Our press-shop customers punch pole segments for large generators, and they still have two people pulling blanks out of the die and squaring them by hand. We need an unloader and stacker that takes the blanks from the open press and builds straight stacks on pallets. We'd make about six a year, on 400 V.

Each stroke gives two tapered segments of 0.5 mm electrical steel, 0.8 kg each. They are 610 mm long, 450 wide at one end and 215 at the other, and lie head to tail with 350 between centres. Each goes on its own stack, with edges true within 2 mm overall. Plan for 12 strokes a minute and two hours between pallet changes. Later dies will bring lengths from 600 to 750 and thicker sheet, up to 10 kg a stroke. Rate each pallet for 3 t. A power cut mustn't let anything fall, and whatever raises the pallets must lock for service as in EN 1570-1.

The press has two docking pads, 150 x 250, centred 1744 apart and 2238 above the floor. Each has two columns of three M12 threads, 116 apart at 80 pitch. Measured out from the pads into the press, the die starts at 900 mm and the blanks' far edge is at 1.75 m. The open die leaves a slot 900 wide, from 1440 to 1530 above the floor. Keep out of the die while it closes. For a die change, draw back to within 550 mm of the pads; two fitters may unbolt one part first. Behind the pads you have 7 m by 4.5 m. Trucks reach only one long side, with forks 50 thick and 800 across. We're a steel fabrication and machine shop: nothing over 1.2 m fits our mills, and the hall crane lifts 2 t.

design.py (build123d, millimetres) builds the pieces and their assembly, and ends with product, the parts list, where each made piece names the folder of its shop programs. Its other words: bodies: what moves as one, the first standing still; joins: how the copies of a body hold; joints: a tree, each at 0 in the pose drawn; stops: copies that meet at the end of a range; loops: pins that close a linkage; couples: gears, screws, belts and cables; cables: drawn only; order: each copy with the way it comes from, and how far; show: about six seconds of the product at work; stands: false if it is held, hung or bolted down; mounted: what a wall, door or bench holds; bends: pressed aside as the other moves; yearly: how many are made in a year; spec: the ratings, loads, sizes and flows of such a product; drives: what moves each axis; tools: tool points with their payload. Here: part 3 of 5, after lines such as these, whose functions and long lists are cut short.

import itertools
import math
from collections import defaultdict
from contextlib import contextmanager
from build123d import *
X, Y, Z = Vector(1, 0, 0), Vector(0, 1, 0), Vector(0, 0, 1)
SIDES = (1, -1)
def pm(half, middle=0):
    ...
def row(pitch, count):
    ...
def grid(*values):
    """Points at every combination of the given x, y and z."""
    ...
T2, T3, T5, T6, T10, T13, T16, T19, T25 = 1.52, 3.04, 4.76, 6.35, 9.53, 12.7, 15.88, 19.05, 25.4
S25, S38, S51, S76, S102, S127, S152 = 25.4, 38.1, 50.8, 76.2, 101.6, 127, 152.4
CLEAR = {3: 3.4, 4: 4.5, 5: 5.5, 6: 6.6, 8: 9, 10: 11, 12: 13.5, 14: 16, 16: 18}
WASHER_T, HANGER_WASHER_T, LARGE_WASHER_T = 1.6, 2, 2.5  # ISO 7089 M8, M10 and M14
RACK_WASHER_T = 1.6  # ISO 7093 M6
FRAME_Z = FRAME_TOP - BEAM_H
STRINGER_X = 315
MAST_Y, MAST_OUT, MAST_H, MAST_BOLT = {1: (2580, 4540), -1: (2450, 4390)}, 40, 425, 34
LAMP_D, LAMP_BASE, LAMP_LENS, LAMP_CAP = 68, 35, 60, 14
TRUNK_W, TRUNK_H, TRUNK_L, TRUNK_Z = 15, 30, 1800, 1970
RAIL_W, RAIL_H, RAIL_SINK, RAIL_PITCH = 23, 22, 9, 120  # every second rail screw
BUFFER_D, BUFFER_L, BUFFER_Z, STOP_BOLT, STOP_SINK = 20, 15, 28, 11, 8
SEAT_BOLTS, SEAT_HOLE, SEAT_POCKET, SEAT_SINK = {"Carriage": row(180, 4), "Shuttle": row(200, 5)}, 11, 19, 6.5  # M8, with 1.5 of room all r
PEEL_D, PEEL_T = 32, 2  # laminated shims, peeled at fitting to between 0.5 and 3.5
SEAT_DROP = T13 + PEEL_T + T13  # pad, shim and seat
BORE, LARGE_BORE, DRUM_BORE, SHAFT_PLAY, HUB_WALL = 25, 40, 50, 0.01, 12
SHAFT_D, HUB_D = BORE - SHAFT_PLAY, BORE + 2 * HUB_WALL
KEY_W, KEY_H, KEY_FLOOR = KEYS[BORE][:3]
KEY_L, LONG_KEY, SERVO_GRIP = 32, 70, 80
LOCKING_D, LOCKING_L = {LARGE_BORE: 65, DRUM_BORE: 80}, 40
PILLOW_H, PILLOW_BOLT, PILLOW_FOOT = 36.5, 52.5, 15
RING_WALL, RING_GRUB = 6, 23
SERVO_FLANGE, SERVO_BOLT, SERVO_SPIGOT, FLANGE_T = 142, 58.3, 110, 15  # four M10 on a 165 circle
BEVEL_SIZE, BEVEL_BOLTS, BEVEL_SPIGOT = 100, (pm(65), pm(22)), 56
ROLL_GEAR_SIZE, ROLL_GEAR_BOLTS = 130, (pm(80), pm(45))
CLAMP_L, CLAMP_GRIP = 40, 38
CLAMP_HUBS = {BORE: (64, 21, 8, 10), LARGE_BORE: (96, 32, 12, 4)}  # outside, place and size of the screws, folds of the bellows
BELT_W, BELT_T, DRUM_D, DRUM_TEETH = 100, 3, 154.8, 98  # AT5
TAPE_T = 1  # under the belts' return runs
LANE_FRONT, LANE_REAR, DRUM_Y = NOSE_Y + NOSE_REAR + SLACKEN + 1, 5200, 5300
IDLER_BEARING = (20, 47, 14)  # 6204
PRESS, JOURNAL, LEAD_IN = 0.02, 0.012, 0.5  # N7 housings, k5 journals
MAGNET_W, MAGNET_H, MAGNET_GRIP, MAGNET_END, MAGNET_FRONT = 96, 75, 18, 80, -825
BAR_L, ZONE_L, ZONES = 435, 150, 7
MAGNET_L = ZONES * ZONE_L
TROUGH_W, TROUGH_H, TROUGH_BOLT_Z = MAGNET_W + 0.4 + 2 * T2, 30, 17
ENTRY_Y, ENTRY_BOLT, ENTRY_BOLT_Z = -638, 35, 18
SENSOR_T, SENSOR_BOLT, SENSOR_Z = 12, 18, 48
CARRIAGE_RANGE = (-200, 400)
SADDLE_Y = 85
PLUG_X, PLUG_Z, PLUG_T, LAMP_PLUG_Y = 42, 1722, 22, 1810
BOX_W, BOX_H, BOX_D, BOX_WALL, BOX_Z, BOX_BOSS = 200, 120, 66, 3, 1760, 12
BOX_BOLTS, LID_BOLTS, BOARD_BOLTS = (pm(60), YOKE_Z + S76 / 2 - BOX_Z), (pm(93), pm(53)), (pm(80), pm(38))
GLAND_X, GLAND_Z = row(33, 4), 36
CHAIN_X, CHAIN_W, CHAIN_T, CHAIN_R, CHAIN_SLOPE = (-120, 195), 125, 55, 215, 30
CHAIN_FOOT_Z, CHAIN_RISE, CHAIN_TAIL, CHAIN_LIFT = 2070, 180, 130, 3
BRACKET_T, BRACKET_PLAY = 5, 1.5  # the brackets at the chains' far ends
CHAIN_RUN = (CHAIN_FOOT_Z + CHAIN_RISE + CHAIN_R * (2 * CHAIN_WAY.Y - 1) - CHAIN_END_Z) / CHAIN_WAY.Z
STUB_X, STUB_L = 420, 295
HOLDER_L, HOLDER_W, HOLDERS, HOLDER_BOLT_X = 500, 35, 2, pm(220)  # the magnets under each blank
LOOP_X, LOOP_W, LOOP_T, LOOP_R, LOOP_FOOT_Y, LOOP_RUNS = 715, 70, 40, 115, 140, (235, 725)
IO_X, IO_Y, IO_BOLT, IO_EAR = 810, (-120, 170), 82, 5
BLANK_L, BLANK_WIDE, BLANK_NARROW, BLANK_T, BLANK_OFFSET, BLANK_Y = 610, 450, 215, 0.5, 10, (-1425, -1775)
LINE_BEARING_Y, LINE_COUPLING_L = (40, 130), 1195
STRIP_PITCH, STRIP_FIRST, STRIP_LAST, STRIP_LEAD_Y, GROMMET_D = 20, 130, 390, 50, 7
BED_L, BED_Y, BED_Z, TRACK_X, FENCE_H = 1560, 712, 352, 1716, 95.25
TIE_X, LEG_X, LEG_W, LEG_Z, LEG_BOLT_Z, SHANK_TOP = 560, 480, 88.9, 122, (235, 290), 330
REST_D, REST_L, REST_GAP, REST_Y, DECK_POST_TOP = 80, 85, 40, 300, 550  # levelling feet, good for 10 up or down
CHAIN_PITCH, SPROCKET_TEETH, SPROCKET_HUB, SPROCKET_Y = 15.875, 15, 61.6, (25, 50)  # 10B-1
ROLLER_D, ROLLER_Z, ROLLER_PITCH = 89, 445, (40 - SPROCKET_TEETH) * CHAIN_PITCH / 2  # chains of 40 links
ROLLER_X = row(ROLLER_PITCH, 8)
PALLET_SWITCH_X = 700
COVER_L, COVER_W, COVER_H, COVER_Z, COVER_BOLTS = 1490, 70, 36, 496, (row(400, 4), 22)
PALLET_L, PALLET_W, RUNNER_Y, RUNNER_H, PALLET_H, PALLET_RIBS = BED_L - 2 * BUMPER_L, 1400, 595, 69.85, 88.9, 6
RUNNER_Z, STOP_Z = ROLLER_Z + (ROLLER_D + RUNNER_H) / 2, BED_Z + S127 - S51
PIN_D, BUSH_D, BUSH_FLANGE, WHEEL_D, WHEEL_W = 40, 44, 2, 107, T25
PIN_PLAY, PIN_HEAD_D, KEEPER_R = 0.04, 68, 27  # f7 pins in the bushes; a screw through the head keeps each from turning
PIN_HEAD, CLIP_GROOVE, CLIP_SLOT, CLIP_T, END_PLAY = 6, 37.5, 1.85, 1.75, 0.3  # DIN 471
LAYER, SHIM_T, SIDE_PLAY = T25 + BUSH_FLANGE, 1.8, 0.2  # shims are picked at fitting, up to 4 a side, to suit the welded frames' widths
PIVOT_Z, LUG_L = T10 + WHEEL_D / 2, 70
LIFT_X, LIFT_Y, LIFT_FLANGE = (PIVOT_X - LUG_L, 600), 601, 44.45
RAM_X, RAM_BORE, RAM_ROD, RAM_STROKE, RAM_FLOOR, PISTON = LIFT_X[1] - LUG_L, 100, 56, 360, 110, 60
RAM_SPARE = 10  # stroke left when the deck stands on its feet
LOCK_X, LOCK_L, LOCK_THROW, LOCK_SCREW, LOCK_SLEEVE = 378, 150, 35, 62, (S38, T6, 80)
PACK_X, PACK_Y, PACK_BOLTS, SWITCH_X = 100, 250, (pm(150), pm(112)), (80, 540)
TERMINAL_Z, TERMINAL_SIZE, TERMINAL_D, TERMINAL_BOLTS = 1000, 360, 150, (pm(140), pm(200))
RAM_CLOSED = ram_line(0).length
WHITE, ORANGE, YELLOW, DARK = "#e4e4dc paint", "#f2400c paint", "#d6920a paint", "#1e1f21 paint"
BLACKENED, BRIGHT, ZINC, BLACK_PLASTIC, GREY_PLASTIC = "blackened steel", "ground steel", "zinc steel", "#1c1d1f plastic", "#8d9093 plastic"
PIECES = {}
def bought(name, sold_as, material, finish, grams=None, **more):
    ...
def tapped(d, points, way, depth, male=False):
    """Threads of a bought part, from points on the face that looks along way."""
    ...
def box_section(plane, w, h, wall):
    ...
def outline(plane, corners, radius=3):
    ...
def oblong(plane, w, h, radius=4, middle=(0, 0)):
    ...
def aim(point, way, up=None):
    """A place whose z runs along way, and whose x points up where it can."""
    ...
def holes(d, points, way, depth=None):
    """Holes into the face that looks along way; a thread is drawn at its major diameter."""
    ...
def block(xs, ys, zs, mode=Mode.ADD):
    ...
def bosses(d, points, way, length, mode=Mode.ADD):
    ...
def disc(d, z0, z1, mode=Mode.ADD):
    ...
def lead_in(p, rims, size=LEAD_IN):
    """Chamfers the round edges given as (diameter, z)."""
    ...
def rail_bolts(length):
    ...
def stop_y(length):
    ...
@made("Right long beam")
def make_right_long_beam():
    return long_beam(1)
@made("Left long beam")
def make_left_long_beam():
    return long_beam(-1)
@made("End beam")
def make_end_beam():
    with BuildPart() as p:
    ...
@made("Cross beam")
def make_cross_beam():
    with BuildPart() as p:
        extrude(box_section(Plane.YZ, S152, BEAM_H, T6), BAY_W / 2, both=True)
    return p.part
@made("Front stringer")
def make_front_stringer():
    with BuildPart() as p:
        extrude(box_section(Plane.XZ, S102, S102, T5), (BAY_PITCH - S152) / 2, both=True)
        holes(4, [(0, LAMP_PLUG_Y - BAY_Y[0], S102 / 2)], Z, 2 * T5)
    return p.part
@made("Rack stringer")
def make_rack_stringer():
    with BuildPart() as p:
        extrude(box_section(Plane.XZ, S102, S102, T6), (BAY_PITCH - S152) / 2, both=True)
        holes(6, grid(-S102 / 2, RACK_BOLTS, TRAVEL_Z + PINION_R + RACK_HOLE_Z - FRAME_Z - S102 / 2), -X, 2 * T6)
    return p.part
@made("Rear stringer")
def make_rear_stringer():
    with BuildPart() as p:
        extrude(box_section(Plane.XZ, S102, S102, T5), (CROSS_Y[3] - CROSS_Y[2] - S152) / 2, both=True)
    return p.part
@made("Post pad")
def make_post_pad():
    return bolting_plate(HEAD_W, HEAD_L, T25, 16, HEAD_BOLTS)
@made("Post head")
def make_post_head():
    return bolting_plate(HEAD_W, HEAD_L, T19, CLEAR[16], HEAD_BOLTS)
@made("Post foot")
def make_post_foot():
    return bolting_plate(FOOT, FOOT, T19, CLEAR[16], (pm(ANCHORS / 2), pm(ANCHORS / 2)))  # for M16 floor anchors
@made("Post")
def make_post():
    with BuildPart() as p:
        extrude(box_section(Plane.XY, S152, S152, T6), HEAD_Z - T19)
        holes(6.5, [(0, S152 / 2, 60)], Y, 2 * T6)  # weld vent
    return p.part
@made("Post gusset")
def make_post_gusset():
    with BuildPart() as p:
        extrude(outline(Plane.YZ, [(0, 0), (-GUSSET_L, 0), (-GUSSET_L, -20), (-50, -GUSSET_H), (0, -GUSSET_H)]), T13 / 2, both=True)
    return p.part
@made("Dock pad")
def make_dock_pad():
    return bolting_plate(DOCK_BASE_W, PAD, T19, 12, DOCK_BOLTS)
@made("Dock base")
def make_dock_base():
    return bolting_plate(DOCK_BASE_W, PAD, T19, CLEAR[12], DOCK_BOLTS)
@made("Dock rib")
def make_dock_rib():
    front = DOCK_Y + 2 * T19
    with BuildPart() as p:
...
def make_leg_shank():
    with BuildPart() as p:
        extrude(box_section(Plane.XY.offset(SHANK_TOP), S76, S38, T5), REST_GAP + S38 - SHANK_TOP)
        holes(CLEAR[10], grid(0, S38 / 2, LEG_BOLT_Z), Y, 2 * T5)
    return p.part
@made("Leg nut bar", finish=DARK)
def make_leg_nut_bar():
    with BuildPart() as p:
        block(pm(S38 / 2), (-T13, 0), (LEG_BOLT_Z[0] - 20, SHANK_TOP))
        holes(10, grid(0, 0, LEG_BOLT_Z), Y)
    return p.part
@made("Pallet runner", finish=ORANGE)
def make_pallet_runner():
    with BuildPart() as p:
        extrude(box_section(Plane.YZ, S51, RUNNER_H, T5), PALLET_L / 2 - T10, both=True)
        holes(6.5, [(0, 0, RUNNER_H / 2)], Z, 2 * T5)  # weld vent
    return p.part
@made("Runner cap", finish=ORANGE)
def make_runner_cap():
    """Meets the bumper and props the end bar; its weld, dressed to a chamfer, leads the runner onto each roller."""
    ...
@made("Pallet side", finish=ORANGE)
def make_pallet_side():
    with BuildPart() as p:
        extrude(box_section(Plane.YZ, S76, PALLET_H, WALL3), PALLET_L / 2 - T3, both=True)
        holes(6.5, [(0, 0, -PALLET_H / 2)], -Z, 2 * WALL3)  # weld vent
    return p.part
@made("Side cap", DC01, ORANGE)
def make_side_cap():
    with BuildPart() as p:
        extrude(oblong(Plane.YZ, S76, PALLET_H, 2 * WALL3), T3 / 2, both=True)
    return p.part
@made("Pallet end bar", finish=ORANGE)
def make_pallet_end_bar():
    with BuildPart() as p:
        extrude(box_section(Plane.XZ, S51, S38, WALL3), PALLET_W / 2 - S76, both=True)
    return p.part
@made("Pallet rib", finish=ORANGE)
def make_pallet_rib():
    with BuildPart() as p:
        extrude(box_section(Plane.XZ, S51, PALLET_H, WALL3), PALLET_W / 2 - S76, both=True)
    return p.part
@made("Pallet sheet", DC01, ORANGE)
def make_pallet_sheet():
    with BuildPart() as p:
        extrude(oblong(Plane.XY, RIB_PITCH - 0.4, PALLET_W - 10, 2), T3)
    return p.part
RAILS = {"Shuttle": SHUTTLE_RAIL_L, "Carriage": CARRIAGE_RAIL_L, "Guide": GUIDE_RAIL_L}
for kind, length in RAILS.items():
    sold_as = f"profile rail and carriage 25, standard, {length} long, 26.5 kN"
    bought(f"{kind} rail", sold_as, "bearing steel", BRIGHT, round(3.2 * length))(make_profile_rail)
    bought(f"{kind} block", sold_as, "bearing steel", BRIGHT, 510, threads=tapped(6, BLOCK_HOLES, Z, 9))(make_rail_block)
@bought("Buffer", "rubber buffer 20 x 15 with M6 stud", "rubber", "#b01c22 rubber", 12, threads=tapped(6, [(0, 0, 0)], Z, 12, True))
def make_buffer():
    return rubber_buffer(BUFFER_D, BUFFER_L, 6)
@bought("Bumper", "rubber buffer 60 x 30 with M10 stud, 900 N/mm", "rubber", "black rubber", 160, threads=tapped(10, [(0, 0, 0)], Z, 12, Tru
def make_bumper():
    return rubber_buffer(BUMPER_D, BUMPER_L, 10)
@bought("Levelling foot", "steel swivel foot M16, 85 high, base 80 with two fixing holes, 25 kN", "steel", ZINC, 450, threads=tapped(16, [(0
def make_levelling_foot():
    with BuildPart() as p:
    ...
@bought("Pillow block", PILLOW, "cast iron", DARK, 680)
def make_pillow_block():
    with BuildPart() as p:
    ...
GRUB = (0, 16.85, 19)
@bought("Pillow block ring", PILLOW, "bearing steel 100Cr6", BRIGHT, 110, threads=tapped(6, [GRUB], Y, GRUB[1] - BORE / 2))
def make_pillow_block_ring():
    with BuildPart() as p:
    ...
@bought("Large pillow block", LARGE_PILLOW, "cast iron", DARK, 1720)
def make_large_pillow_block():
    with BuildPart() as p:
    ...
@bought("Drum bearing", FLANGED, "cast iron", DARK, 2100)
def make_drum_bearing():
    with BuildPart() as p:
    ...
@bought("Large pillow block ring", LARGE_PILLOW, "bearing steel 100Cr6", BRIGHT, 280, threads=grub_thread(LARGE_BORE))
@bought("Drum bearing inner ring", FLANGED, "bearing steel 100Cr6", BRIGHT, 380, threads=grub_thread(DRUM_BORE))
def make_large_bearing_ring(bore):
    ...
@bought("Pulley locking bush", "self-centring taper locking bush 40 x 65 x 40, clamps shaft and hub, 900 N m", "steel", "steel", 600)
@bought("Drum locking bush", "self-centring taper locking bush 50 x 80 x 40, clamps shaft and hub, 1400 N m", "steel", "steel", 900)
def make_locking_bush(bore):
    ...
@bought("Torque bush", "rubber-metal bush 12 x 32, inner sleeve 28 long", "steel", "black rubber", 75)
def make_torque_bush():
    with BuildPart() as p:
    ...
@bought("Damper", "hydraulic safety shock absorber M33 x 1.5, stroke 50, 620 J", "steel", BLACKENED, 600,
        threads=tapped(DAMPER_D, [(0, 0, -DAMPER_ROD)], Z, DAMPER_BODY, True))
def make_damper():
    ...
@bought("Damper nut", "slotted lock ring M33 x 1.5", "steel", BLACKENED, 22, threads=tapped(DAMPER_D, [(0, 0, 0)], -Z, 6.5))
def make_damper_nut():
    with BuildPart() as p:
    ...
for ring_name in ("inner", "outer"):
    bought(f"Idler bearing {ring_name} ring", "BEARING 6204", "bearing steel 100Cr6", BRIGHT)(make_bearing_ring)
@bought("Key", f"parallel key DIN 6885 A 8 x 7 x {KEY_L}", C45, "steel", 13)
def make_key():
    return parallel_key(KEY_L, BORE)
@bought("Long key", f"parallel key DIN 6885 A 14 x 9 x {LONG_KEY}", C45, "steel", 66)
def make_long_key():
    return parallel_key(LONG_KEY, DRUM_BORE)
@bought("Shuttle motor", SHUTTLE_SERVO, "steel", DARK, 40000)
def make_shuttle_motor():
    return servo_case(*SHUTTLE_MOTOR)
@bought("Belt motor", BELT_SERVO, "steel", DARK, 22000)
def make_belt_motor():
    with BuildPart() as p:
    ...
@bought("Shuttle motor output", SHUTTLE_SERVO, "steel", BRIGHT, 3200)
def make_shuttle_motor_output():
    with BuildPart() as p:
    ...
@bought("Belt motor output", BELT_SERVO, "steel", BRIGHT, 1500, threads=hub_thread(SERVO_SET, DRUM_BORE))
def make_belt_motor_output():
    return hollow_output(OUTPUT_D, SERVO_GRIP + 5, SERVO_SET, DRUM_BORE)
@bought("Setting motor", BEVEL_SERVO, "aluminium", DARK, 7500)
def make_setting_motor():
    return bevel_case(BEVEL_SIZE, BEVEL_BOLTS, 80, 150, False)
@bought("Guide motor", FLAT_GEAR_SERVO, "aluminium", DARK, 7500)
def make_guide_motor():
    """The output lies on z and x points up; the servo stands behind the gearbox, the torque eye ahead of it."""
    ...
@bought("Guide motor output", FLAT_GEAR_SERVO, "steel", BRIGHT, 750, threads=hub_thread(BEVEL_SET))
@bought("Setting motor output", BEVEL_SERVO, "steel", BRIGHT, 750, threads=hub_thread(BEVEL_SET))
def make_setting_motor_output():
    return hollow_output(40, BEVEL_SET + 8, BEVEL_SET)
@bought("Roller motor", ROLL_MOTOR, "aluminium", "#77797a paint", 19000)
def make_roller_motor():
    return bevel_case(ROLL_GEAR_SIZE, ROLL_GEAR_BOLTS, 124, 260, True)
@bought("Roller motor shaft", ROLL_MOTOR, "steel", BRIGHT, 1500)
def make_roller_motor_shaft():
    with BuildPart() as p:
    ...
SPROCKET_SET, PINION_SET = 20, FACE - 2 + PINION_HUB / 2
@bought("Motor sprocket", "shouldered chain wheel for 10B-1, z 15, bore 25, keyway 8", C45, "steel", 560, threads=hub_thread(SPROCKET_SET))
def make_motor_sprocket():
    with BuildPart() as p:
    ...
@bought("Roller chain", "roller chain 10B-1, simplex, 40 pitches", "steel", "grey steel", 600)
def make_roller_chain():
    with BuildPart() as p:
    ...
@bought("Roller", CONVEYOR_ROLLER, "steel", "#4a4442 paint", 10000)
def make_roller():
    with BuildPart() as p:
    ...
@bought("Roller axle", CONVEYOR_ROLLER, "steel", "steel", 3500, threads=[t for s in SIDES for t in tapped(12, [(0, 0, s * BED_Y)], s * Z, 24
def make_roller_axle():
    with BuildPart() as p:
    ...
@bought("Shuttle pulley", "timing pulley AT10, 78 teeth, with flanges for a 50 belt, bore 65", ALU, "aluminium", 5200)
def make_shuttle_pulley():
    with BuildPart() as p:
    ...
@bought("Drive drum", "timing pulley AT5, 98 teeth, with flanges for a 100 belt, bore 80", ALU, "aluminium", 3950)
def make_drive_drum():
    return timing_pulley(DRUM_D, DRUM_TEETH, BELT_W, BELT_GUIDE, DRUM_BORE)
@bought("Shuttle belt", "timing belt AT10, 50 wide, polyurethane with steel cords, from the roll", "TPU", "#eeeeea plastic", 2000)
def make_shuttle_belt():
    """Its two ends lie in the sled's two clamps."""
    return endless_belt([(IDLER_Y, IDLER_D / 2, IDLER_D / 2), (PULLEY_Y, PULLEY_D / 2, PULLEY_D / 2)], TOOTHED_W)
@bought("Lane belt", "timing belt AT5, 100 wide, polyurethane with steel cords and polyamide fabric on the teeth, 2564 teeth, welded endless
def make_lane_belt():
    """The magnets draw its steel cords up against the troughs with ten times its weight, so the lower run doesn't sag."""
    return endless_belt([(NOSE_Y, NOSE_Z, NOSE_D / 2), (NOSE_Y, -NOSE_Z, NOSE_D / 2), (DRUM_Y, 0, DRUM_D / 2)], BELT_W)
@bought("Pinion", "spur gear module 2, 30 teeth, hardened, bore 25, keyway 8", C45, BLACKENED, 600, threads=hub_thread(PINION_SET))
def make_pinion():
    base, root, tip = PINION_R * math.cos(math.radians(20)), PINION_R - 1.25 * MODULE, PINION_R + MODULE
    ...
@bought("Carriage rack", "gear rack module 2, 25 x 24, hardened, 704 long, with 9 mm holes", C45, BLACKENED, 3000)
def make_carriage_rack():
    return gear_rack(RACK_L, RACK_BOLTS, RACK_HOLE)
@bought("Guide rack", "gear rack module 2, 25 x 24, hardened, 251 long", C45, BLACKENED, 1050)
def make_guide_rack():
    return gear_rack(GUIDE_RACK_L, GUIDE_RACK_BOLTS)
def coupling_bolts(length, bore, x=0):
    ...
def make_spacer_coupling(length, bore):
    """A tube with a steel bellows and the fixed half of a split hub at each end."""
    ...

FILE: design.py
def make_hub_half(bore):
    d, bolt, screw, _ = CLAMP_HUBS[bore]
    with BuildPart() as p:
        disc(d, *pm(CLAMP_L / 2 - 0.5))
        Hole(bore / 2)
        split(bisect_by=Plane((-1, 0, 0), z_dir=-X))
        holes(CLEAR[screw], grid(0, pm(bolt), 0), X)
        bosses(1.5 * screw + 2, grid(-1.5 * screw, pm(bolt), 0), -X, d, Mode.SUBTRACT)
    return p.part


COUPLINGS = {"Shuttle": (2 * (STUB_X + CLAMP_GRIP), LARGE_BORE), "Line": (LINE_COUPLING_L, BORE)}
for kind, torque, material, grams in (("Shuttle", 500, "steel", 6500), ("Line", 200, "aluminium", 1850)):
    length, bore = COUPLINGS[kind]
    screw = CLAMP_HUBS[bore][2]
    bought(f"{kind} coupling", f"bellows spacer coupling {torque} N m with split clamp hubs, bore {bore}, {length} long", material, material, grams,
           threads=tapped(screw, coupling_bolts(length, bore), -X, 2 * screw))(make_spacer_coupling)
bought("Hub half", "loose half of a split clamp hub, bore 25", "aluminium", "aluminium", 110)(make_hub_half)
bought("Large hub half", "loose half of a split clamp hub, bore 40", "steel", "steel", 780)(make_hub_half)

RAM = "hydraulic cylinder 100/56 x 370, eye ends for 40 mm pins, 180 bar, with hose-burst valve"
RAM_END = RAM_FLOOR + PISTON + RAM_STROKE
RAM_PORTS, RAM_PIPE_Y = ((0, 72, RAM_FLOOR - RAM_SPARE - 15), (0, 72, RAM_FLOOR + 50)), 63


def ram_eye(way):
    bosses(84, [(0, -27.5, 0)], Y, 55)
    block(pm(20), pm(18), (0, way * 70))
    holes(PIN_D, [(0, 0, 0)], Y)


@bought("Lift cylinder", RAM, "steel", DARK, 24000)
def make_lift_cylinder():
    with BuildPart() as p:
        ram_eye(1)
        disc(RAM_BORE + 15, 65, RAM_END + 70)
        bosses(30, [*RAM_PORTS, (*RAM_PORTS[1][:2], RAM_END + 20)], -Y, 20)
        bosses(14, [(0, RAM_PIPE_Y, RAM_PORTS[1][2])], Z, RAM_END + 20 - RAM_PORTS[1][2])  # the rod side is piped down to the foot, where the hoses move least
        disc(RAM_BORE, RAM_FLOOR - RAM_SPARE, RAM_END, Mode.SUBTRACT)
        disc(RAM_ROD + 0.1, RAM_END, RAM_END + 70, Mode.SUBTRACT)
    return p.part


@bought("Lift cylinder rod", RAM, "steel", "chrome", 18000)
def make_lift_cylinder_rod():
    with BuildPart() as p:
        ram_eye(-1)
        disc(RAM_ROD, RAM_FLOOR - RAM_CLOSED, -65)
        disc(RAM_BORE - 0.1, RAM_FLOOR - RAM_CLOSED, RAM_FLOOR + PISTON - RAM_CLOSED)
    return p.part


@bought("Power pack", "hydraulic power pack 400 V 3 kW, 180 bar, 8 l/min, with relief valve, seat valve and lowering throttle", "steel", "#77797a paint", 28000)
def make_power_pack():
    with BuildPart() as p:
        extrude(oblong(Plane.XY, 330, 250), 6)
        extrude(oblong(Plane.XY.offset(6), 190, 190, 20, (-125, 0)), 185)  # tank
        block(pm(30), pm(65), (6, 170))  # valve block
        bosses(160, [(30, 0, 95)], X, 195)  # motor
        block((90, 170), pm(40), (170, 198))
        holes(CLEAR[6], grid(*PACK_BOLTS, 0), Z)
    return p.part


@bought("Bush", "flanged plain bearing bush 40 x 44 x 27, bronze with PTFE", "bronze", "bronze", 70)
def make_bush():
    with BuildPart() as p:
        disc(53, 0, BUSH_FLANGE)
        disc(BUSH_D + 2 * PRESS, 0, 27)
        Hole(PIN_D / 2)
    return p.part


@bought("Circlip", "shaft circlip DIN 471 40 x 1.75, groove 37.5 x 1.85", "spring steel", BLACKENED, 6, flexible=True)
def make_circlip():
    r = CLIP_GROOVE / 2
    with BuildPart() as p:
        with BuildSketch():
            Circle(r + 4)
            with Locations((r + 3.25, 0)):
                RectangleRounded(8, 16, 2)
                Rectangle(12, 3, mode=Mode.SUBTRACT)
            Circle(r, mode=Mode.SUBTRACT)
            with Locations(*grid(r + 3.75, pm(4.6))):
                Circle(1.25, mode=Mode.SUBTRACT)
        extrude(amount=CLIP_T)
    return p.part


@bought("Shim ring", "shim ring DIN 988 40 x 50 x 1.8", "steel", "steel", 10)
def make_shim_ring():
    return sleeve(PIN_D + 10, 5, SHIM_T)


@bought("Peel shim", "laminated shim washer 13 x 32, 3.5 thick as sold, peels in layers of 0.05", "steel", "steel", 10)
def make_peel_shim():
    return sleeve(PEEL_D, (PEEL_D - 13) / 2, PEEL_T)


@bought("Slide tape", "self-adhesive polyamide wear tape 100 x 1, from the roll", "PA6", "#f4f4f2 plastic", 680)
def make_slide_tape():
    with BuildPart() as p:
        block(pm(BELT_W / 2), (LANE_FRONT, LANE_REAR), (0, TAPE_T))
    return p.part


# ======================================================================== Bought: magnets and electrics

def magnet_bolts(length):
    return grid(0, pm(length / 2 - MAGNET_END), -MAGNET_GRIP)


def magnet(length):
    with BuildPart() as p:
        block(pm(MAGNET_W / 2), pm(length / 2 - 0.5), (-MAGNET_H, 0))
        chamfer(p.edges().filter_by(Axis.Y).group_by(Axis.Z)[0], 2)
        holes(CLEAR[8], magnet_bolts(length), Z)
        bosses(16, magnet_bolts(length), -Z, MAGNET_H, Mode.SUBTRACT)
        for s in SIDES:
            holes(5, [(s * MAGNET_W / 2, 0, TROUGH_BOLT_Z - MAGNET_H)], s * X, 12)
    return p.part


MAGNET_THREADS = [t for s in SIDES for t in tapped(5, [(s * MAGNET_W / 2, 0, TROUGH_BOLT_Z - MAGNET_H)], s * X, 12)]


@bought("Magnet bar", "permanent magnet bar 96 x 75 x 435, potted, on 0.5 mm sheet 400 N/m at 5 mm and 40 N/m at 35 mm", "aluminium", "#d9d4c0 paint", 6500, threads=MAGNET_THREADS)
def make_magnet_bar():
    return magnet(BAR_L)


@bought("Switched magnet", "electro-permanent magnet module 96 x 75 x 1050, 24 V 21 W, with seven zones of 150 that release singly", "aluminium", "#d9d4c0 paint", 15700, threads=MAGNET_THREADS)
def make_switched_magnet():
    return magnet(MAGNET_L)


ENTRY_BOLTS = grid(4, pm(ENTRY_BOLT), ENTRY_BOLT_Z)
SENSOR_BOLTS = grid(0, pm(SENSOR_BOLT), SENSOR_T)


@bought("Entry sensor", "laser sensor amplifier 24 V 2 W in a guard case, for one separate head", "aluminium", "#9a9ca3 paint", 450)
def make_entry_sensor():
    with BuildPart() as p:
        extrude(oblong(Plane.YZ, 104, 58, 5, (0, -23)), 66)
        block((0, 4), pm(45), (0, 27))
        holes(CLEAR[4], ENTRY_BOLTS, X)
    return p.part


@bought("Tray magnet", "holding electromagnet bar 500 x 35 x 35, 24 V 14 W, 160 N on 0.5 mm sheet at 1.5 mm", "steel", ZINC, 3600)
def make_tray_magnet():
    with BuildPart() as p:
        block(pm(HOLDER_L / 2), (-HOLDER_W, 0), (S38 / 2 - HOLDER_W, S38 / 2))
        holes(CLEAR[6], grid(HOLDER_BOLT_X, 0, 0), Y)
    return p.part


@bought("Cord grip", "cord grip for an 11 mm cable, saddle type, for one M6 screw", "PA6", BLACK_PLASTIC, 5)
def make_cord_grip():
    with BuildPart() as p:
        block(pm(7), pm(9), (0, 18))
        block(pm(7), (0, 26), (0, 2))
        holes(11, [(0, 0, 16 - T6)], X)
        holes(CLEAR[6], [(0, 18, 0)], Z)
    return p.part


@bought("Lead grommet", "rubber sleeve grommet for a 4 mm cable and a 7 mm hole, 65 long", "rubber", "black rubber", 3)
def make_lead_grommet():
    with BuildPart() as p:
        disc(GROMMET_D + 4, -2, 0)
        disc(GROMMET_D + 2 * PRESS, 0, 65)
        Hole(2.2)
    return p.part


@bought("Earth lug", "ring cable lug M8 for a 16 mm2 earth wire", "copper", "tinned copper", 11)
def make_earth_lug():
    with BuildPart() as p:
        disc(16, 0, 3)
        block(pm(4), (-26, 0), (0, 3))
        bosses(8, [(0, -12, 4)], -Y, 16)
        Hole(4.2)
    return p.part


@bought("Entry sensor head", "diffuse laser sensor head, flat, 52 x 24 x 12, side-looking, range 70 to 250 mm, fed by its amplifier", "PBT", BLACK_PLASTIC, 40)
@bought("Blank switch", "inductive switch 24 V 0.3 W, flat, 52 x 24 x 12, ferrous-only, 12 mm through stainless sheet", "PBT", BLACK_PLASTIC, 40)
@bought("Light sensor", "diffuse light sensor 24 V 0.5 W, flat, 52 x 24 x 12, swivel optic, range set from 5 to 300 mm", "PBT", BLACK_PLASTIC, 40)
def make_flat_sensor():
    with BuildPart() as p:
        extrude(oblong(Plane.XY, 24, 52, 2), SENSOR_T)
        holes(CLEAR[4], SENSOR_BOLTS, Z)
    return p.part


@bought("Lane plug", "keyed plug and socket, 18 poles, 24 V 5 A", "PA6", "#1f6b4a plastic", 35)
def make_lane_plug():
    with BuildPart() as p:
        block(pm(14), pm(19), (0, PLUG_T))
        block(pm(26), pm(11), (3, PLUG_T - 3))  # cable hoods
        holes(CLEAR[4], [(0, 0, 0)], Z)
    return p.part


@bought("Sensor box", "fieldbus box 24 V 3 W, IP67, with inputs and protected 2 A outputs", "aluminium", "#8d9093 paint", 520)
def make_sensor_box():
    with BuildPart() as p:
        extrude(oblong(Plane.XY, 84, 146, 6), 42)
        chamfer(p.edges().group_by(Axis.Z)[-1], 3)
        extrude(oblong(Plane.XY, 30, 2 * IO_BOLT + 18), IO_EAR)
        holes(CLEAR[4], grid(0, pm(IO_BOLT), 0), Z)
    return p.part


@bought("Board box", "enclosure 200 x 120 x 70, IP65, with six cable glands", "PC", GREY_PLASTIC, 330,
        threads=tapped(3, grid(*BOARD_BOLTS, BOX_BOSS), Z, 8) + tapped(4, grid(*LID_BOLTS, BOX_D), Z, 16))
def make_board_box():
    with BuildPart() as p:
        extrude(oblong(Plane.XY, BOX_W, BOX_H, 6), BOX_D)
        extrude(oblong(Plane.XY.offset(BOX_WALL), BOX_W - 2 * BOX_WALL, BOX_H - 2 * BOX_WALL, 3), BOX_D, mode=Mode.SUBTRACT)
        bosses(11, grid(*LID_BOLTS, 0), Z, BOX_D)
        bosses(7, grid(*BOARD_BOLTS, 0), Z, BOX_BOSS)
        holes(4, grid(*LID_BOLTS, BOX_D), Z, 16)
        holes(3, grid(*BOARD_BOLTS, BOX_BOSS), Z, 8)
        holes(CLEAR[6], grid(*BOX_BOLTS, 0), Z)
        for points, way in ((grid(GLAND_X, BOX_H / 2, GLAND_Z), Y), *(([(s * BOX_W / 2, 0, GLAND_Z)], s * X) for s in SIDES)):
            bosses(19, points, way, 16)
            holes(8.4, points, way, 16)
    return p.part


@bought("Board box lid", "lid of enclosure 200 x 120", "PC", GREY_PLASTIC, 110)
def make_board_box_lid():
    with BuildPart() as p:
        extrude(oblong(Plane.XY, BOX_W, BOX_H, 6), 4)
        holes(CLEAR[4], grid(*LID_BOLTS, 0), Z)
    return p.part


TERMINAL_GLANDS = row(34, 10)
TERMINAL_EARS = grid(*TERMINAL_BOLTS[::-1], 3)
STOP_BUTTON = (110, 0, TERMINAL_D)

@bought("Terminal box", "terminal box 360 x 360 x 150, 400 V 63 A and 24 V, with glands, earth stud and the cabinet's plug", "steel", "#c9cbc8 paint", 9000,
        threads=tapped(22, [STOP_BUTTON], Z, 2))
def make_terminal_box():
    """Its back on z = 0, x up."""
    with BuildPart() as p:
        extrude(oblong(Plane.XY, TERMINAL_SIZE, TERMINAL_SIZE, 6), TERMINAL_D - 20)
        extrude(oblong(Plane.XY.offset(TERMINAL_D), TERMINAL_SIZE + 6, TERMINAL_SIZE + 6, 8), -20)
        block(pm(TERMINAL_SIZE / 2 - 3), pm(TERMINAL_SIZE / 2 - 3), (4, TERMINAL_D - 2), Mode.SUBTRACT)
        for y in TERMINAL_BOLTS[0]:
            block(pm(TERMINAL_BOLTS[1][1] + 14), pm(15, y), (0, 3))
        for s in SIDES:
            bosses(26, grid(s * TERMINAL_SIZE / 2, TERMINAL_GLANDS, 95), s * X, 10)
        block(pm(55), (TERMINAL_SIZE / 2, TERMINAL_SIZE / 2 + 30), (50, 95))  # heavy-duty socket
        bosses(13, [(-TERMINAL_SIZE / 2, 0, 30)], -X, 12)  # earth stud
        holes(CLEAR[8], TERMINAL_EARS, Z, 4)
        holes(22, [STOP_BUTTON], Z, 4)
    return p.part


@bought("Emergency stop", "emergency stop button 22 mm, two break contacts, 24 V", "PA6", "#d01818 plastic", 70, threads=tapped(22, [(0, 0, 0)], Z, 30, True))
def make_emergency_stop():
    with BuildPart() as p:
        disc(22, -30, 22)
        disc(30, 0, 10)
        disc(40, 20, 32)
        fillet(p.edges().group_by(Axis.Z)[-1], 6)
    return p.part


LAMP = "signal lamp 24 V 3 W, LED, on a 25 mm tube with wall bracket"


@bought("Lamp bracket", LAMP, "PA6-GF30", BLACK_PLASTIC, 130)
def make_lamp_bracket():
    with BuildPart() as p:
        extrude(oblong(Plane.YZ.offset(-MAST_OUT), 96, 70, 8, (0, -12)), 8)
        block((-MAST_OUT, 0), pm(20), (-14, 20))
        disc(40, -14, 20)
        disc(25, -10, 20, Mode.SUBTRACT)
        holes(CLEAR[6], grid(0, pm(MAST_BOLT), 0), X)
    return p.part


@bought("Lamp tube", LAMP, "aluminium", "aluminium", 130)
def make_lamp_tube():
    with BuildPart() as p:
        disc(25, -10, MAST_H + 20)
        Hole(11)
    return p.part


@bought("Lamp base", LAMP, "PC", BLACK_PLASTIC, 90)
def make_lamp_base():
    with BuildPart() as p:
        disc(LAMP_D, MAST_H, MAST_H + LAMP_BASE)
        chamfer(p.edges().group_by(Axis.Z)[0], 8)
        holes(25, [(0, 0, MAST_H)], -Z, 20)
        holes(LAMP_D - 4, [(0, 0, MAST_H + LAMP_BASE)], Z, 6)
    return p.part


@bought("Lamp lens", LAMP, "PC", "#cfc8c8 plastic", 80)
def make_lamp_lens():
    with BuildPart() as p:
        disc(LAMP_D - 4, MAST_H + LAMP_BASE - 6, MAST_H + LAMP_BASE + LAMP_LENS + 6)
        Hole(LAMP_D / 2 - 4)
    return p.part


@bought("Lamp cap", LAMP, "PC", BLACK_PLASTIC, 25)
def make_lamp_cap():
    low = MAST_H + LAMP_BASE + LAMP_LENS
    with BuildPart() as p:
        disc(LAMP_D, low, low + LAMP_CAP)
        fillet(p.edges().group_by(Axis.Z)[-1], 4)
        holes(LAMP_D - 4, [(0, 0, low)], -Z, 6)
    return p.part


@bought("Lamp trunking", "self-adhesive cable trunking 30 x 15, 1800 long", "PVC", "#dcdcd6 plastic", 290)
def make_lamp_trunking():
    with BuildPart() as p:
        extrude(box_section(Plane.XZ, TRUNK_W, TRUNK_H, 1.3), TRUNK_L / 2, both=True)
    return p.part


def chain_bolts(width, z=8):
    return grid(pm(width / 4), 25, z)


def cable_chain(width, t, pitch, r, moves):
    """Links along straights and bends (length, degrees), setting out toward -y from an end bracket on z = 0."""
    spans = [(length or r * math.radians(abs(turn)), math.radians(turn)) for length, turn in moves]
    total = sum(length for length, _ in spans)
    count = round(total / pitch)

    def station(s):
        y, z, heading = 0, CHAIN_LIFT + t / 2, math.pi
        for length, turn in spans:
            run = max(min(s, length), 0)
            bend = turn * run / length
            chord = 2 * r * abs(math.sin(bend / 2)) if turn else run
            y, z = y + chord * math.cos(heading - bend / 2), z + chord * math.sin(heading - bend / 2)
            heading, s = heading - bend, s - length
        return Location((y, z), math.degrees(heading))

    links = [station((i + 0.5) * total / count) for i in range(count)]
    plate = total / count * (1 - t / 2 / r) / 2 - 1
    tooth = ((-plate, 0.2 * t), (3 - plate, t / 2), (plate - 3, t / 2), (plate, 0.2 * t))
    left, right = ([(link * Pos(u, s * v)).position for link in links for u, v in tooth] for s in SIDES)
    with BuildPart() as p:
        block(pm(width / 2), (-10, 40), (0, 8))
        for s in SIDES:
            block((s * width / 2, s * (width / 2 - 8)), (-10, 30), (0, 0.7 * t))
        holes(CLEAR[6], chain_bolts(width), Z, 9)
        extrude([outline(Plane.YZ.offset(x), right + left[::-1], 0).face() for x in (width / 2 - 8, -width / 2)], 8, dir=X)
        with BuildSketch(Plane.YZ.offset(8 - width / 2)):
            with Locations(*links):
                with Locations(*grid(0, pm(t / 2 - 3))):
                    Rectangle(0.36 * pitch, 4)  # cross bars
        extrude(amount=width - 16)
    return p.part


def make_chain_bracket(width, t):
    """Its cheeks snap onto the pins of the chain's last link."""
    inside = width / 2 + 0.5
    with BuildPart() as p:
        block(pm(inside + BRACKET_T), (-35, 40), (0, BRACKET_T))
        for s in SIDES:
            block((s * inside, s * (inside + BRACKET_T)), (-35, 15), (0, t))
        holes(6, chain_bolts(width), Z)
    return p.part


for kind, width in (("Top", CHAIN_W), ("Shuttle", LOOP_W)):
    bought(f"{kind} chain bracket", f"end bracket with strain relief for a cable chain {width} wide", "steel", BLACKENED, 5 * width,
           threads=tapped(6, chain_bolts(width, 0), -Z, BRACKET_T))(make_chain_bracket)


@bought("Top cable chain", "cable chain 125 x 55, radius 215, its last eight links with a reverse bend", "PA6-GF30", BLACK_PLASTIC, 3900)
def make_top_cable_chain():
    return cable_chain(CHAIN_W, CHAIN_T, 66, CHAIN_R, [(CHAIN_RISE, 0), (0, 90 + CHAIN_SLOPE), (CHAIN_RUN, 0), (0, -CHAIN_SLOPE), (CHAIN_TAIL, 0)])


@bought("Shuttle cable chain", "cable chain 70 x 40, radius 115", "PA6-GF30", BLACK_PLASTIC, 1300)
def make_shuttle_cable_chain():
    return cable_chain(LOOP_W, LOOP_T, 46, LOOP_R, [(LOOP_RUNS[0], 0), (0, 180), (LOOP_RUNS[1], 0)])


@bought("Pole blank", "lamination blank as it comes from the press", "electrical steel M400-50A", "#a2a2a8 paint", 770, prop=True)
def make_pole_blank():
    tip, root, wide, narrow = BLANK_L / 2, -BLANK_L / 2, BLANK_WIDE / 2, BLANK_NARROW / 2
    with BuildPart() as p:
        with BuildSketch():
            with BuildLine():
                Polyline((tip, wide), (root, narrow), (root, -narrow), (tip, -wide))
                ThreePointArc((tip, -wide), (tip + 22, 0), (tip, wide))
            make_face()
            with Locations(*grid(root, pm(45))):
                Rectangle(280, 36, mode=Mode.SUBTRACT)  # winding slots
            with Locations(*grid(tip + 18, pm(110))):
                Rectangle(30, 26, mode=Mode.SUBTRACT)  # key notches
        extrude(amount=BLANK_T, dir=Z)
    return p.part


# ======================================================================== Screws

HEX_KEY = {3: 2.5, 4: 3, 5: 4, 6: 5, 8: 6, 10: 8, 12: 10, 14: 12, 16: 14}
SPANNER, HEX_HEAD = {6: 10, 8: 13, 12: 18, 16: 24}, {6: 4, 8: 5.3, 12: 7.5}
SCREW_STANDARD = {"Screw": "ISO4762", "Button screw": "ISO7380", "Countersunk screw": "ISO10642", "Set screw": "ISO4026", "Hex bolt": "ISO4017"}


def hexagon(across, top):
    with BuildSketch(Plane.XY.offset(top)) as s:
        RegularPolygon(across / 2, 6, major_radius=False)
    return s.sketch


def make_screw(d, length):
    with BuildPart() as p:
        disc(d, -length, 0)
        disc({3: 5.5, 4: 7, 5: 8.5, 6: 10, 8: 13, 10: 16, 12: 18, 14: 21, 16: 24}[d], 0, d)
        extrude(hexagon(HEX_KEY[d], d), -0.55 * d, mode=Mode.SUBTRACT)
    return p.part


def make_button_screw(d, length):
    r, high = {4: 3.8, 5: 4.75, 6: 5.25, 8: 7}[d], 0.55 * d
    with BuildPart() as p:
        revolve(outline(Plane.XZ, [(0, -length), (d / 2, -length), (d / 2, 0), (r, 0), (r, 0.15 * high), (0.85 * r, 0.5 * high), (0.46 * r, high), (0, high)], 0), Axis.Z)
        extrude(hexagon({4: 2.5, 5: 3, 6: 4, 8: 5}[d], high), -0.6 * high, mode=Mode.SUBTRACT)
    return p.part


def make_countersunk_screw(d, length):
    with BuildPart() as p:
        revolve(outline(Plane.XZ, [(0, -length), (d / 2, -length), (d / 2, -0.62 * d), (1.12 * d, 0), (0, 0)], 0), Axis.Z)
        extrude(hexagon(HEX_KEY[d] - 2, 0), -0.44 * d, mode=Mode.SUBTRACT)
    return p.part


def make_hex_bolt(d, length):
    with BuildPart() as p:
        disc(d, -length, 0)
        extrude(hexagon(SPANNER[d], 0), HEX_HEAD[d])
    return p.part


def nut(d, high):
    with BuildPart() as p:
        extrude(hexagon(SPANNER[d], 0), high)
        Hole(d / 2)
    return p.part


@bought("Large lock nut", "ISO4035 M16", "steel", ZINC)
def make_large_lock_nut():
    return nut(16, 8)


@bought("Lock nut", "ISO4035 M8", "steel", BLACKENED)
def make_lock_nut():
    return nut(8, 4)


@bought("Small lock nut", "ISO4035 M6", "steel", BLACKENED)
def make_small_lock_nut():
    return nut(6, 3)


@bought("Nylon-insert nut", "ISO7040 M6", "steel", ZINC)
def make_nylon_insert_nut():
    return nut(6, 7)


@bought("Rack washer", "ISO7093 M6", "steel", ZINC)
def make_rack_washer():
    return sleeve(18, 5.8, RACK_WASHER_T)


@bought("Washer", "ISO7089 M8", "steel", BLACKENED)
def make_washer():
    return sleeve(16, 3.8, WASHER_T)


@bought("Hanger washer", "ISO7089 M10", "steel", BLACKENED)
def make_hanger_washer():
    return sleeve(20, 4.75, HANGER_WASHER_T)


@bought("Large washer", "ISO7089 M14", "steel", BLACKENED)
def make_large_washer():
    return sleeve(28, 6.5, LARGE_WASHER_T)


@bought("Thumb screw", "knurled thumb screw M6 x 12, with collar, head 24 x 15", "steel", ZINC, 28, threads=tapped(6, [(0, 0, 0)], Z, 12, True))
def make_thumb_screw():
    with BuildPart() as p:
        disc(6, -12, 0)
        disc(12, 0, 10)
        disc(24, 10, 15)
        lead_in(p, grid(24, (10, 15)))
    return p.part


def make_set_screw(d, length):
    with BuildPart() as p:
        disc(d, -length, 0)
        lead_in(p, [(d, -length)], 0.6)
        extrude(hexagon(d / 2, 0), -0.58 * d, mode=Mode.SUBTRACT)
    return p.part


# ======================================================================== Fitting: places, bodies, joins and order

PLACES, BODIES, LIPS = defaultdict(list), defaultdict(list, frame=[]), defaultdict(list)
ORDER, JOINS, JOINTS, STOPS, LOOPS, COUPLES, BENDS, DRIVES, TOOLS, MOUNTED = ([] for _ in range(10))
BENCH = [{"steps": ORDER, "body": "frame", "origin": Pos()}]
TURN, FLIP, ROLL = Rot(0, 0, 180), Rot(0, 180, 0), Rot(180, 0, 0)


def either(s, turn=TURN):
    """The left copy is the right one turned half round, about z unless told otherwise."""
    return Pos() if s > 0 else turn


def heading(place, way):
    return (place * Pos(way)).position - place.position


def step(names, way, travel):
    """way is the side that they come from, a list of moves from their place outward, or None for a belt or chain that is laid round its wheels by hand."""
    how = {"in_place": "threaded"} if way is None else {"path": [list(move) for move in way]} if isinstance(way, list) else {"from": [round(v, 6) for v in way], "travel": travel}
    BENCH[-1]["steps"].append({"put": names, **how})


@contextmanager
def within(body=None, origin=Pos(), group=None, way=Z, travel=100):
    """What is put inside belongs to that body and is placed from that origin; a group is built aside first."""
    outer = BENCH[-1]
    BENCH.append({"steps": [] if group else outer["steps"], "body": body or outer["body"], "origin": outer["origin"] * origin})
    yield
    steps = BENCH.pop()["steps"]
    if group:
        outer["steps"].append({"group": group, "steps": steps})
        step([f"@{group}"], way, travel)


def copy(name, place, body=None, **joins):
    PLACES[name].append(BENCH[-1]["origin"] * place)
    label = f"{name}-{len(PLACES[name])}"
    BODIES[body or BENCH[-1]["body"]].append(label)
    JOINS.extend([label, other, how] for how, others in joins.items() for other in ([others] if isinstance(others, str) else others))
    return label


def put(name, place, way=Z, travel=60, body=None, **joins):
    label = copy(name, place, body, **joins)
    step([label], way, travel)
    return label

def screws(size, place, points, way, kind="Screw", travel=None):
    """Screws whose heads bear at these points of a placed piece; those without a lock nut take medium thread locker."""
    name, (d, length) = f"{kind} {size}", map(int, size[1:].split("x"))
    PIECES[name] = {"bought": f"{SCREW_STANDARD[kind]} {size}", "finish": BLACKENED}
    for at in points:
        put(name, place * aim(at, way), heading(BENCH[-1]["origin"] * place, way), travel or length + 2 * d)


def washered(size, place, points, way, kind="Screw", travel=None):
    """Screws with a washer each, for slots and wide holes."""
    name, t = {"M6": ("Rack washer", RACK_WASHER_T), "M8": ("Washer", WASHER_T), "M10": ("Hanger washer", HANGER_WASHER_T), "M14": ("Large washer", LARGE_WASHER_T)}[size.partition("x")[0]]
    step([copy(name, place * aim(at, way)) for at in points], heading(BENCH[-1]["origin"] * place, way), travel or 15)
    screws(size, place, [Vector(at) + way * t for at in points], way, kind, travel)


def joint(kind, body, on, place, axis, **more):
    JOINTS.append({"name": body, "type": kind, "on": on, "moves": body, "at": list((BENCH[-1]["origin"] * place).position), "axis": list(axis), **more})


def drive(name, motor, rated, peak, speed, brake=True):
    DRIVES.append({"joint": name, "by": list(motor), "rated": rated, "peak": peak, "speed": speed, "brake": brake})


def seat_pads(kind, place, tube):
    """place is the floor of their seat."""
    step([copy("Seat pad", place * Pos(0, y, T13 + PEEL_T), weld=tube) for y in SEAT_BOLTS[kind]], -Z, 30)


def fit_seat(kind, place):
    with within(origin=place, group=f"{kind.lower()} seat {len(PLACES[f'{kind} rail seat']) + 1}", way=-Z, travel=30):
        put(f"{kind} rail seat", Pos())
        step([copy("Peel shim", Pos(0, y, T13)) for y in SEAT_BOLTS[kind]], Z, 15)
    washered("M8x20", place, grid(0, SEAT_BOLTS[kind], SEAT_SINK), -Z, "Button screw")


def carriage_seat(s, yoke_y):
    return Pos(s * STRINGER_X, yoke_y + SADDLE_Y + sum(CARRIAGE_RANGE) / 2, FRAME_Z - SEAT_DROP)


def fit_rail(kind, place, blocks_y, block_body):
    """A rail, and its blocks, which run on from the end."""
    length = RAILS[kind]
    put(f"{kind} rail", place, heading(place, Z), 25)
    screws("M6x25", place, grid(0, rail_bolts(length), RAIL_H - RAIL_SINK), Z)
    return [put(f"{kind} block", place * Pos(0, y), heading(place, Y), length / 2 - y + 45, block_body) for y in blocks_y]


def fit_guideway(kind, place, blocks_y, block_body):
    """A slow axis's rail, with a buffered stop at each end."""
    blocks, buffers = fit_rail(kind, place, blocks_y, block_body), []
    for s in (-1, 1):
        stop = place * Pos(0, s * stop_y(RAILS[kind]))
        with within(group=f"rail stop {len(PLACES['Rail stop']) + 1}", way=heading(place, Z), travel=20):
            put("Rail stop", stop)
            buffers.append(put("Buffer", stop * aim((0, -s * T19 / 2, BUFFER_Z), -s * Y), heading(place, -s * Y), 14))
        screws("M6x40", stop, grid(pm(STOP_BOLT), 0, S38 - STOP_SINK), Z)
    return blocks, buffers


def fit_pillow_block(place, body):
    step([copy("Pillow block", place), copy("Pillow block ring", place, body)], heading(place, Y), 40)
    screws("M10x30", place, grid(pm(PILLOW_BOLT), PILLOW_FOOT - PILLOW_H, 0), Y)
    return place


def fit_shaft(name, place, way, travel, body, bearings):
    """A shaft pushed through its pillow blocks and locked by their grub screws."""
    with within(body):
        shaft = put(name, place, way, travel)
        for bearing in bearings:
            screws("M6x6", bearing, [(0, SHAFT_D / 2 + 6, GRUB[2])], Y, "Set screw")
    return shaft


def fit_key(shaft, place, index, body):
    z, length = SHAFTS[shaft.rpartition("-")[0]][1][index]
    return put("Key" if length == KEY_L else "Long key", place * Pos(0, 0, z), Z, 10, body, press=shaft)


def lock_hub(place, z, body, travel=None, bore=BORE):
    with within(body):
        screws("M8x12", place, [((SHAFT_PLAY - bore) / 2 - 12, 0, z)], -X, "Set screw", travel)


def lock_large_ring(place, bore):
    screws("M8x8", place, [(0, (bore - SHAFT_PLAY) / 2 + 8, RING_GRUB)], Y, "Set screw")


def fit_pulley(name, bush, at, way, travel, shaft):
    """A pulley on a locking bush, whose screws face the way that both come from; they draw its tapers into a press fit inside and out."""
    pulley = put(name, aim(at, X), way, travel)
    put(bush, aim(Vector(at) + way * LOCKING_L / 2, -way), way, travel, press=[shaft, pulley])
    return pulley


def fit_chain_bracket(name, place, width):
    put(name, place, heading(place, Z), 60)
    screws("M6x8", place, chain_bolts(width, -T3), -Z, "Button screw")


def fit_hub(name, place, set_z, way, travel, body):
    """A keyed wheel, held along its shaft by a set screw."""
    hub = put(name, place, way, travel, body)
    lock_hub(place, set_z, body)
    return hub


def fit_motor(name, place, output, body, travel, size, bolts):
    parts = [copy(name, place), copy(*output, body)]
    step(parts, heading(place, Z), travel)
    screws(size, place, grid(*bolts, FLANGE_T), Z, travel=BEVEL_SIZE + 40 if bolts == BEVEL_BOLTS else None)
    return parts


def fit_coupling(kind, place, shafts, body):
    length, bore = COUPLINGS[kind]
    half, size = ("Hub half", "M8x25") if bore == BORE else ("Large hub half", "M12x35")
    with within(body):
        put(f"{kind} coupling", place, Z, 50, clamp=shafts)
        for z in pm((length - CLAMP_L) / 2):
            put(half, place * Pos(0, 0, z), -Z, 30)
        screws(size, place, coupling_bolts(length, bore, -1.5 * CLAMP_HUBS[bore][2]), -X)


def fit_idler(roller, axle, width, at, body, on):
    place = aim(at, X)
    joint("hinge", body, on, place, X)
    with within(origin=place, group=body, way=-Y, travel=90):
        pin, wheel = put(axle, Pos(), X), put(roller, Pos(), X, width + 10, body)
        for s in SIDES:
            seat = aim((0, 0, s * (width / 2 - IDLER_BEARING[2])), s * Z)
            step([copy("Idler bearing inner ring", seat, press=pin), copy("Idler bearing outer ring", seat, body, press=wheel)], s * X, 20)
    return wheel


def fit_sensor(place, name="Light sensor", size="M4x16"):
    put(name, place, heading(place, Z), 15)
    screws(size, place, SENSOR_BOLTS, Z)


# ---- Stations

def weld_bed(kind, end, under=()):
    """Rails, ties, fences, pallet stops and motor plate of a roller bed, closed at that end."""
    ties = [put(f"{kind} tie", Pos(x, 0, BED_Z + S38 / 2), weld=under) for x in pm(TIE_X)]
    rails = [put(f"{kind} rail", Pos(0, s * BED_Y, BED_Z + S127 / 2) * either(s), s * Y, weld=ties) for s in SIDES]
    for s, rail in zip(SIDES, rails):
        put(f"{kind} fence", Pos(0, s * BED_Y, BED_Z + S127 + FENCE_H / 2) * either(s), weld=rail)
    put(f"{kind} motor plate", Pos(end * ROLLER_X[-1], -BED_Y, ROLLER_Z - ROLLER_PITCH), -Y, weld=rails[1])
    stops = [put(f"{kind} stop", Pos(end * (BED_L + T13) / 2, s * RUNNER_Y, RUNNER_Z) * either(s), end * X, weld=rail) for s, rail in zip(SIDES, rails)]
    put(f"{kind} stop beam", Pos(end * (BED_L / 2 + T13 + S76 / 2), 0, STOP_Z + S51 / 2), end * X, weld=stops)
    return rails


def fit_foot(x, y, ground, gap=REST_GAP):
    """A levelling foot under a block that lies so far over the ground; its nut locks it against the block."""
    with within(origin=Pos(x, y, ground), group=f"foot {len(PLACES['Levelling foot']) + 1}", way=-Z, travel=REST_L):
        foot = put("Levelling foot", Pos())
        put("Large lock nut", aim((0, 0, gap), -Z), Z, REST_L)
    return foot


def fit_rollers(kind, end, name):
    """Rollers chained one to the next, from the gearmotor under the closed end."""
    rollers = []
    for i, x in enumerate(ROLLER_X[::-end], 1):
        place, body = aim((x, 0, ROLLER_Z), Y), f"{name} roller {i}"
        parts = [copy("Roller axle", place), copy("Roller", place, body)]
        step(parts, Z, 200)
        for s in SIDES:
            screws("M12x25", place, [(0, 0, s * (BED_Y + T6))], s * Z)
        joint("hinge", body, BENCH[-1]["body"], place, Y)
        rollers.append((body, parts[1], x))
    x, z, shaft = end * ROLLER_X[-1], ROLLER_Z - ROLLER_PITCH, f"{name} drive"
    flange = (x, -BED_Y - T13, z)
    motor = fit_motor("Roller motor", aim(flange, -Y, -Z), ("Roller motor shaft", aim(flange, -Y)), shaft, 80, "M8x25", ROLL_GEAR_BOLTS)
    sprocket = fit_hub("Motor sprocket", aim((x, SPROCKET_Y[1] - BED_Y, z), -Y), SPROCKET_SET, Y, 42, shaft)
    joint("hinge", shaft, BENCH[-1]["body"], Pos(flange), Y)
    chain = put("Roller chain", aim((x, SPROCKET_Y[1] - BED_Y, z), Y), None)
    COUPLES.append({"follows": shaft, "drive": rollers[0][0], "between": [sprocket, rollers[0][1]], "belt": chain})
    for i, (a, b) in enumerate(zip(rollers, rollers[1:])):
        chain = put("Roller chain", aim((a[2], SPROCKET_Y[i % 2] - BED_Y, ROLLER_Z), Y, -end * X), None)
        COUPLES.append({"follows": b[0], "drive": a[0], "between": [b[1], a[1]], "belt": chain})
    cover = Pos(0, -BED_Y, COVER_Z) * Rot(0, 0, 90)
    put(f"{kind} chain cover", cover)
    screws("M4x6", cover, grid(T2, *COVER_BOLTS), X, "Button screw")
    fit_sensor(Pos(end * PALLET_SWITCH_X, -BED_Y - S25 / 2, BED_Z + S127 + FENCE_H) * Rot(0, 0, 90))
    bumpers = [put("Bumper", aim((end * BED_L / 2, s * RUNNER_Y, RUNNER_Z), -end * X), -end * X, 20) for s in SIDES]
    return motor, rollers, bumpers[0]


def weld_lift_frame(z, channels, pivot_end, ram_end):
    """Each end is (its tube's name and width, the y of its lugs); the lugs' lead-ins face the pins."""
    ends, pin_z = [], PIVOT_Z if z < S127 else BED_Z - PIVOT_Z
    for s, x, (name, width, ys) in zip(SIDES, LIFT_X, (pivot_end, ram_end)):
        ends.append(put(name, Pos(x - s * width / 2, 0, z)))
        for y in ys:
            put("Pivot lug", Pos(x + s * LUG_L, y, pin_z) * (either(y, ROLL) if s > 0 else FLIP), s * X, weld=ends[-1])
    return [put(name, Pos(sum(LIFT_X) / 2, -s * LIFT_Y, z) * either(s, ROLL), -s * Y, weld=ends) for s, name in zip(SIDES, channels)], ends[0]


def fit_pin(name, at, way, body, along=X, detour=()):
    """Its keeper screw lies behind it on the line along which its plate points."""
    place = aim(at, way, along)
    with within(body):
        put(name, place, [-way * (PIN_GRIPS[name] + 10), *detour])
        put("Screw M6x20", place * aim((-KEEPER_R, 0, -PIN_HEAD), -Z), [-way * 32, *detour])
        put("Circlip", place * Pos(0, 0, PIN_GRIPS[name] + END_PLAY + 0.05), way, 6.5)


def lock_place(s):
    return aim((LOCK_X, s * (LIFT_Y - T10), S127 / 2), s * Y)


def fit_lock(s, body):
    place = lock_place(s)
    bolt = put("Lock bolt", place, s * Y, LOCK_L, body)
    screw = put("Thumb screw", place * aim((KEY_FLOOR + 12, 0, LOCK_SCREW), X), Z, 20)
    joint("slide", body, "frame", place, -s * Y, range=[0, LOCK_THROW], holds_by=[screw, bolt])
    STOPS.extend({"joint": body, "at": at, "between": [bolt, screw]} for at in (0, LOCK_THROW))
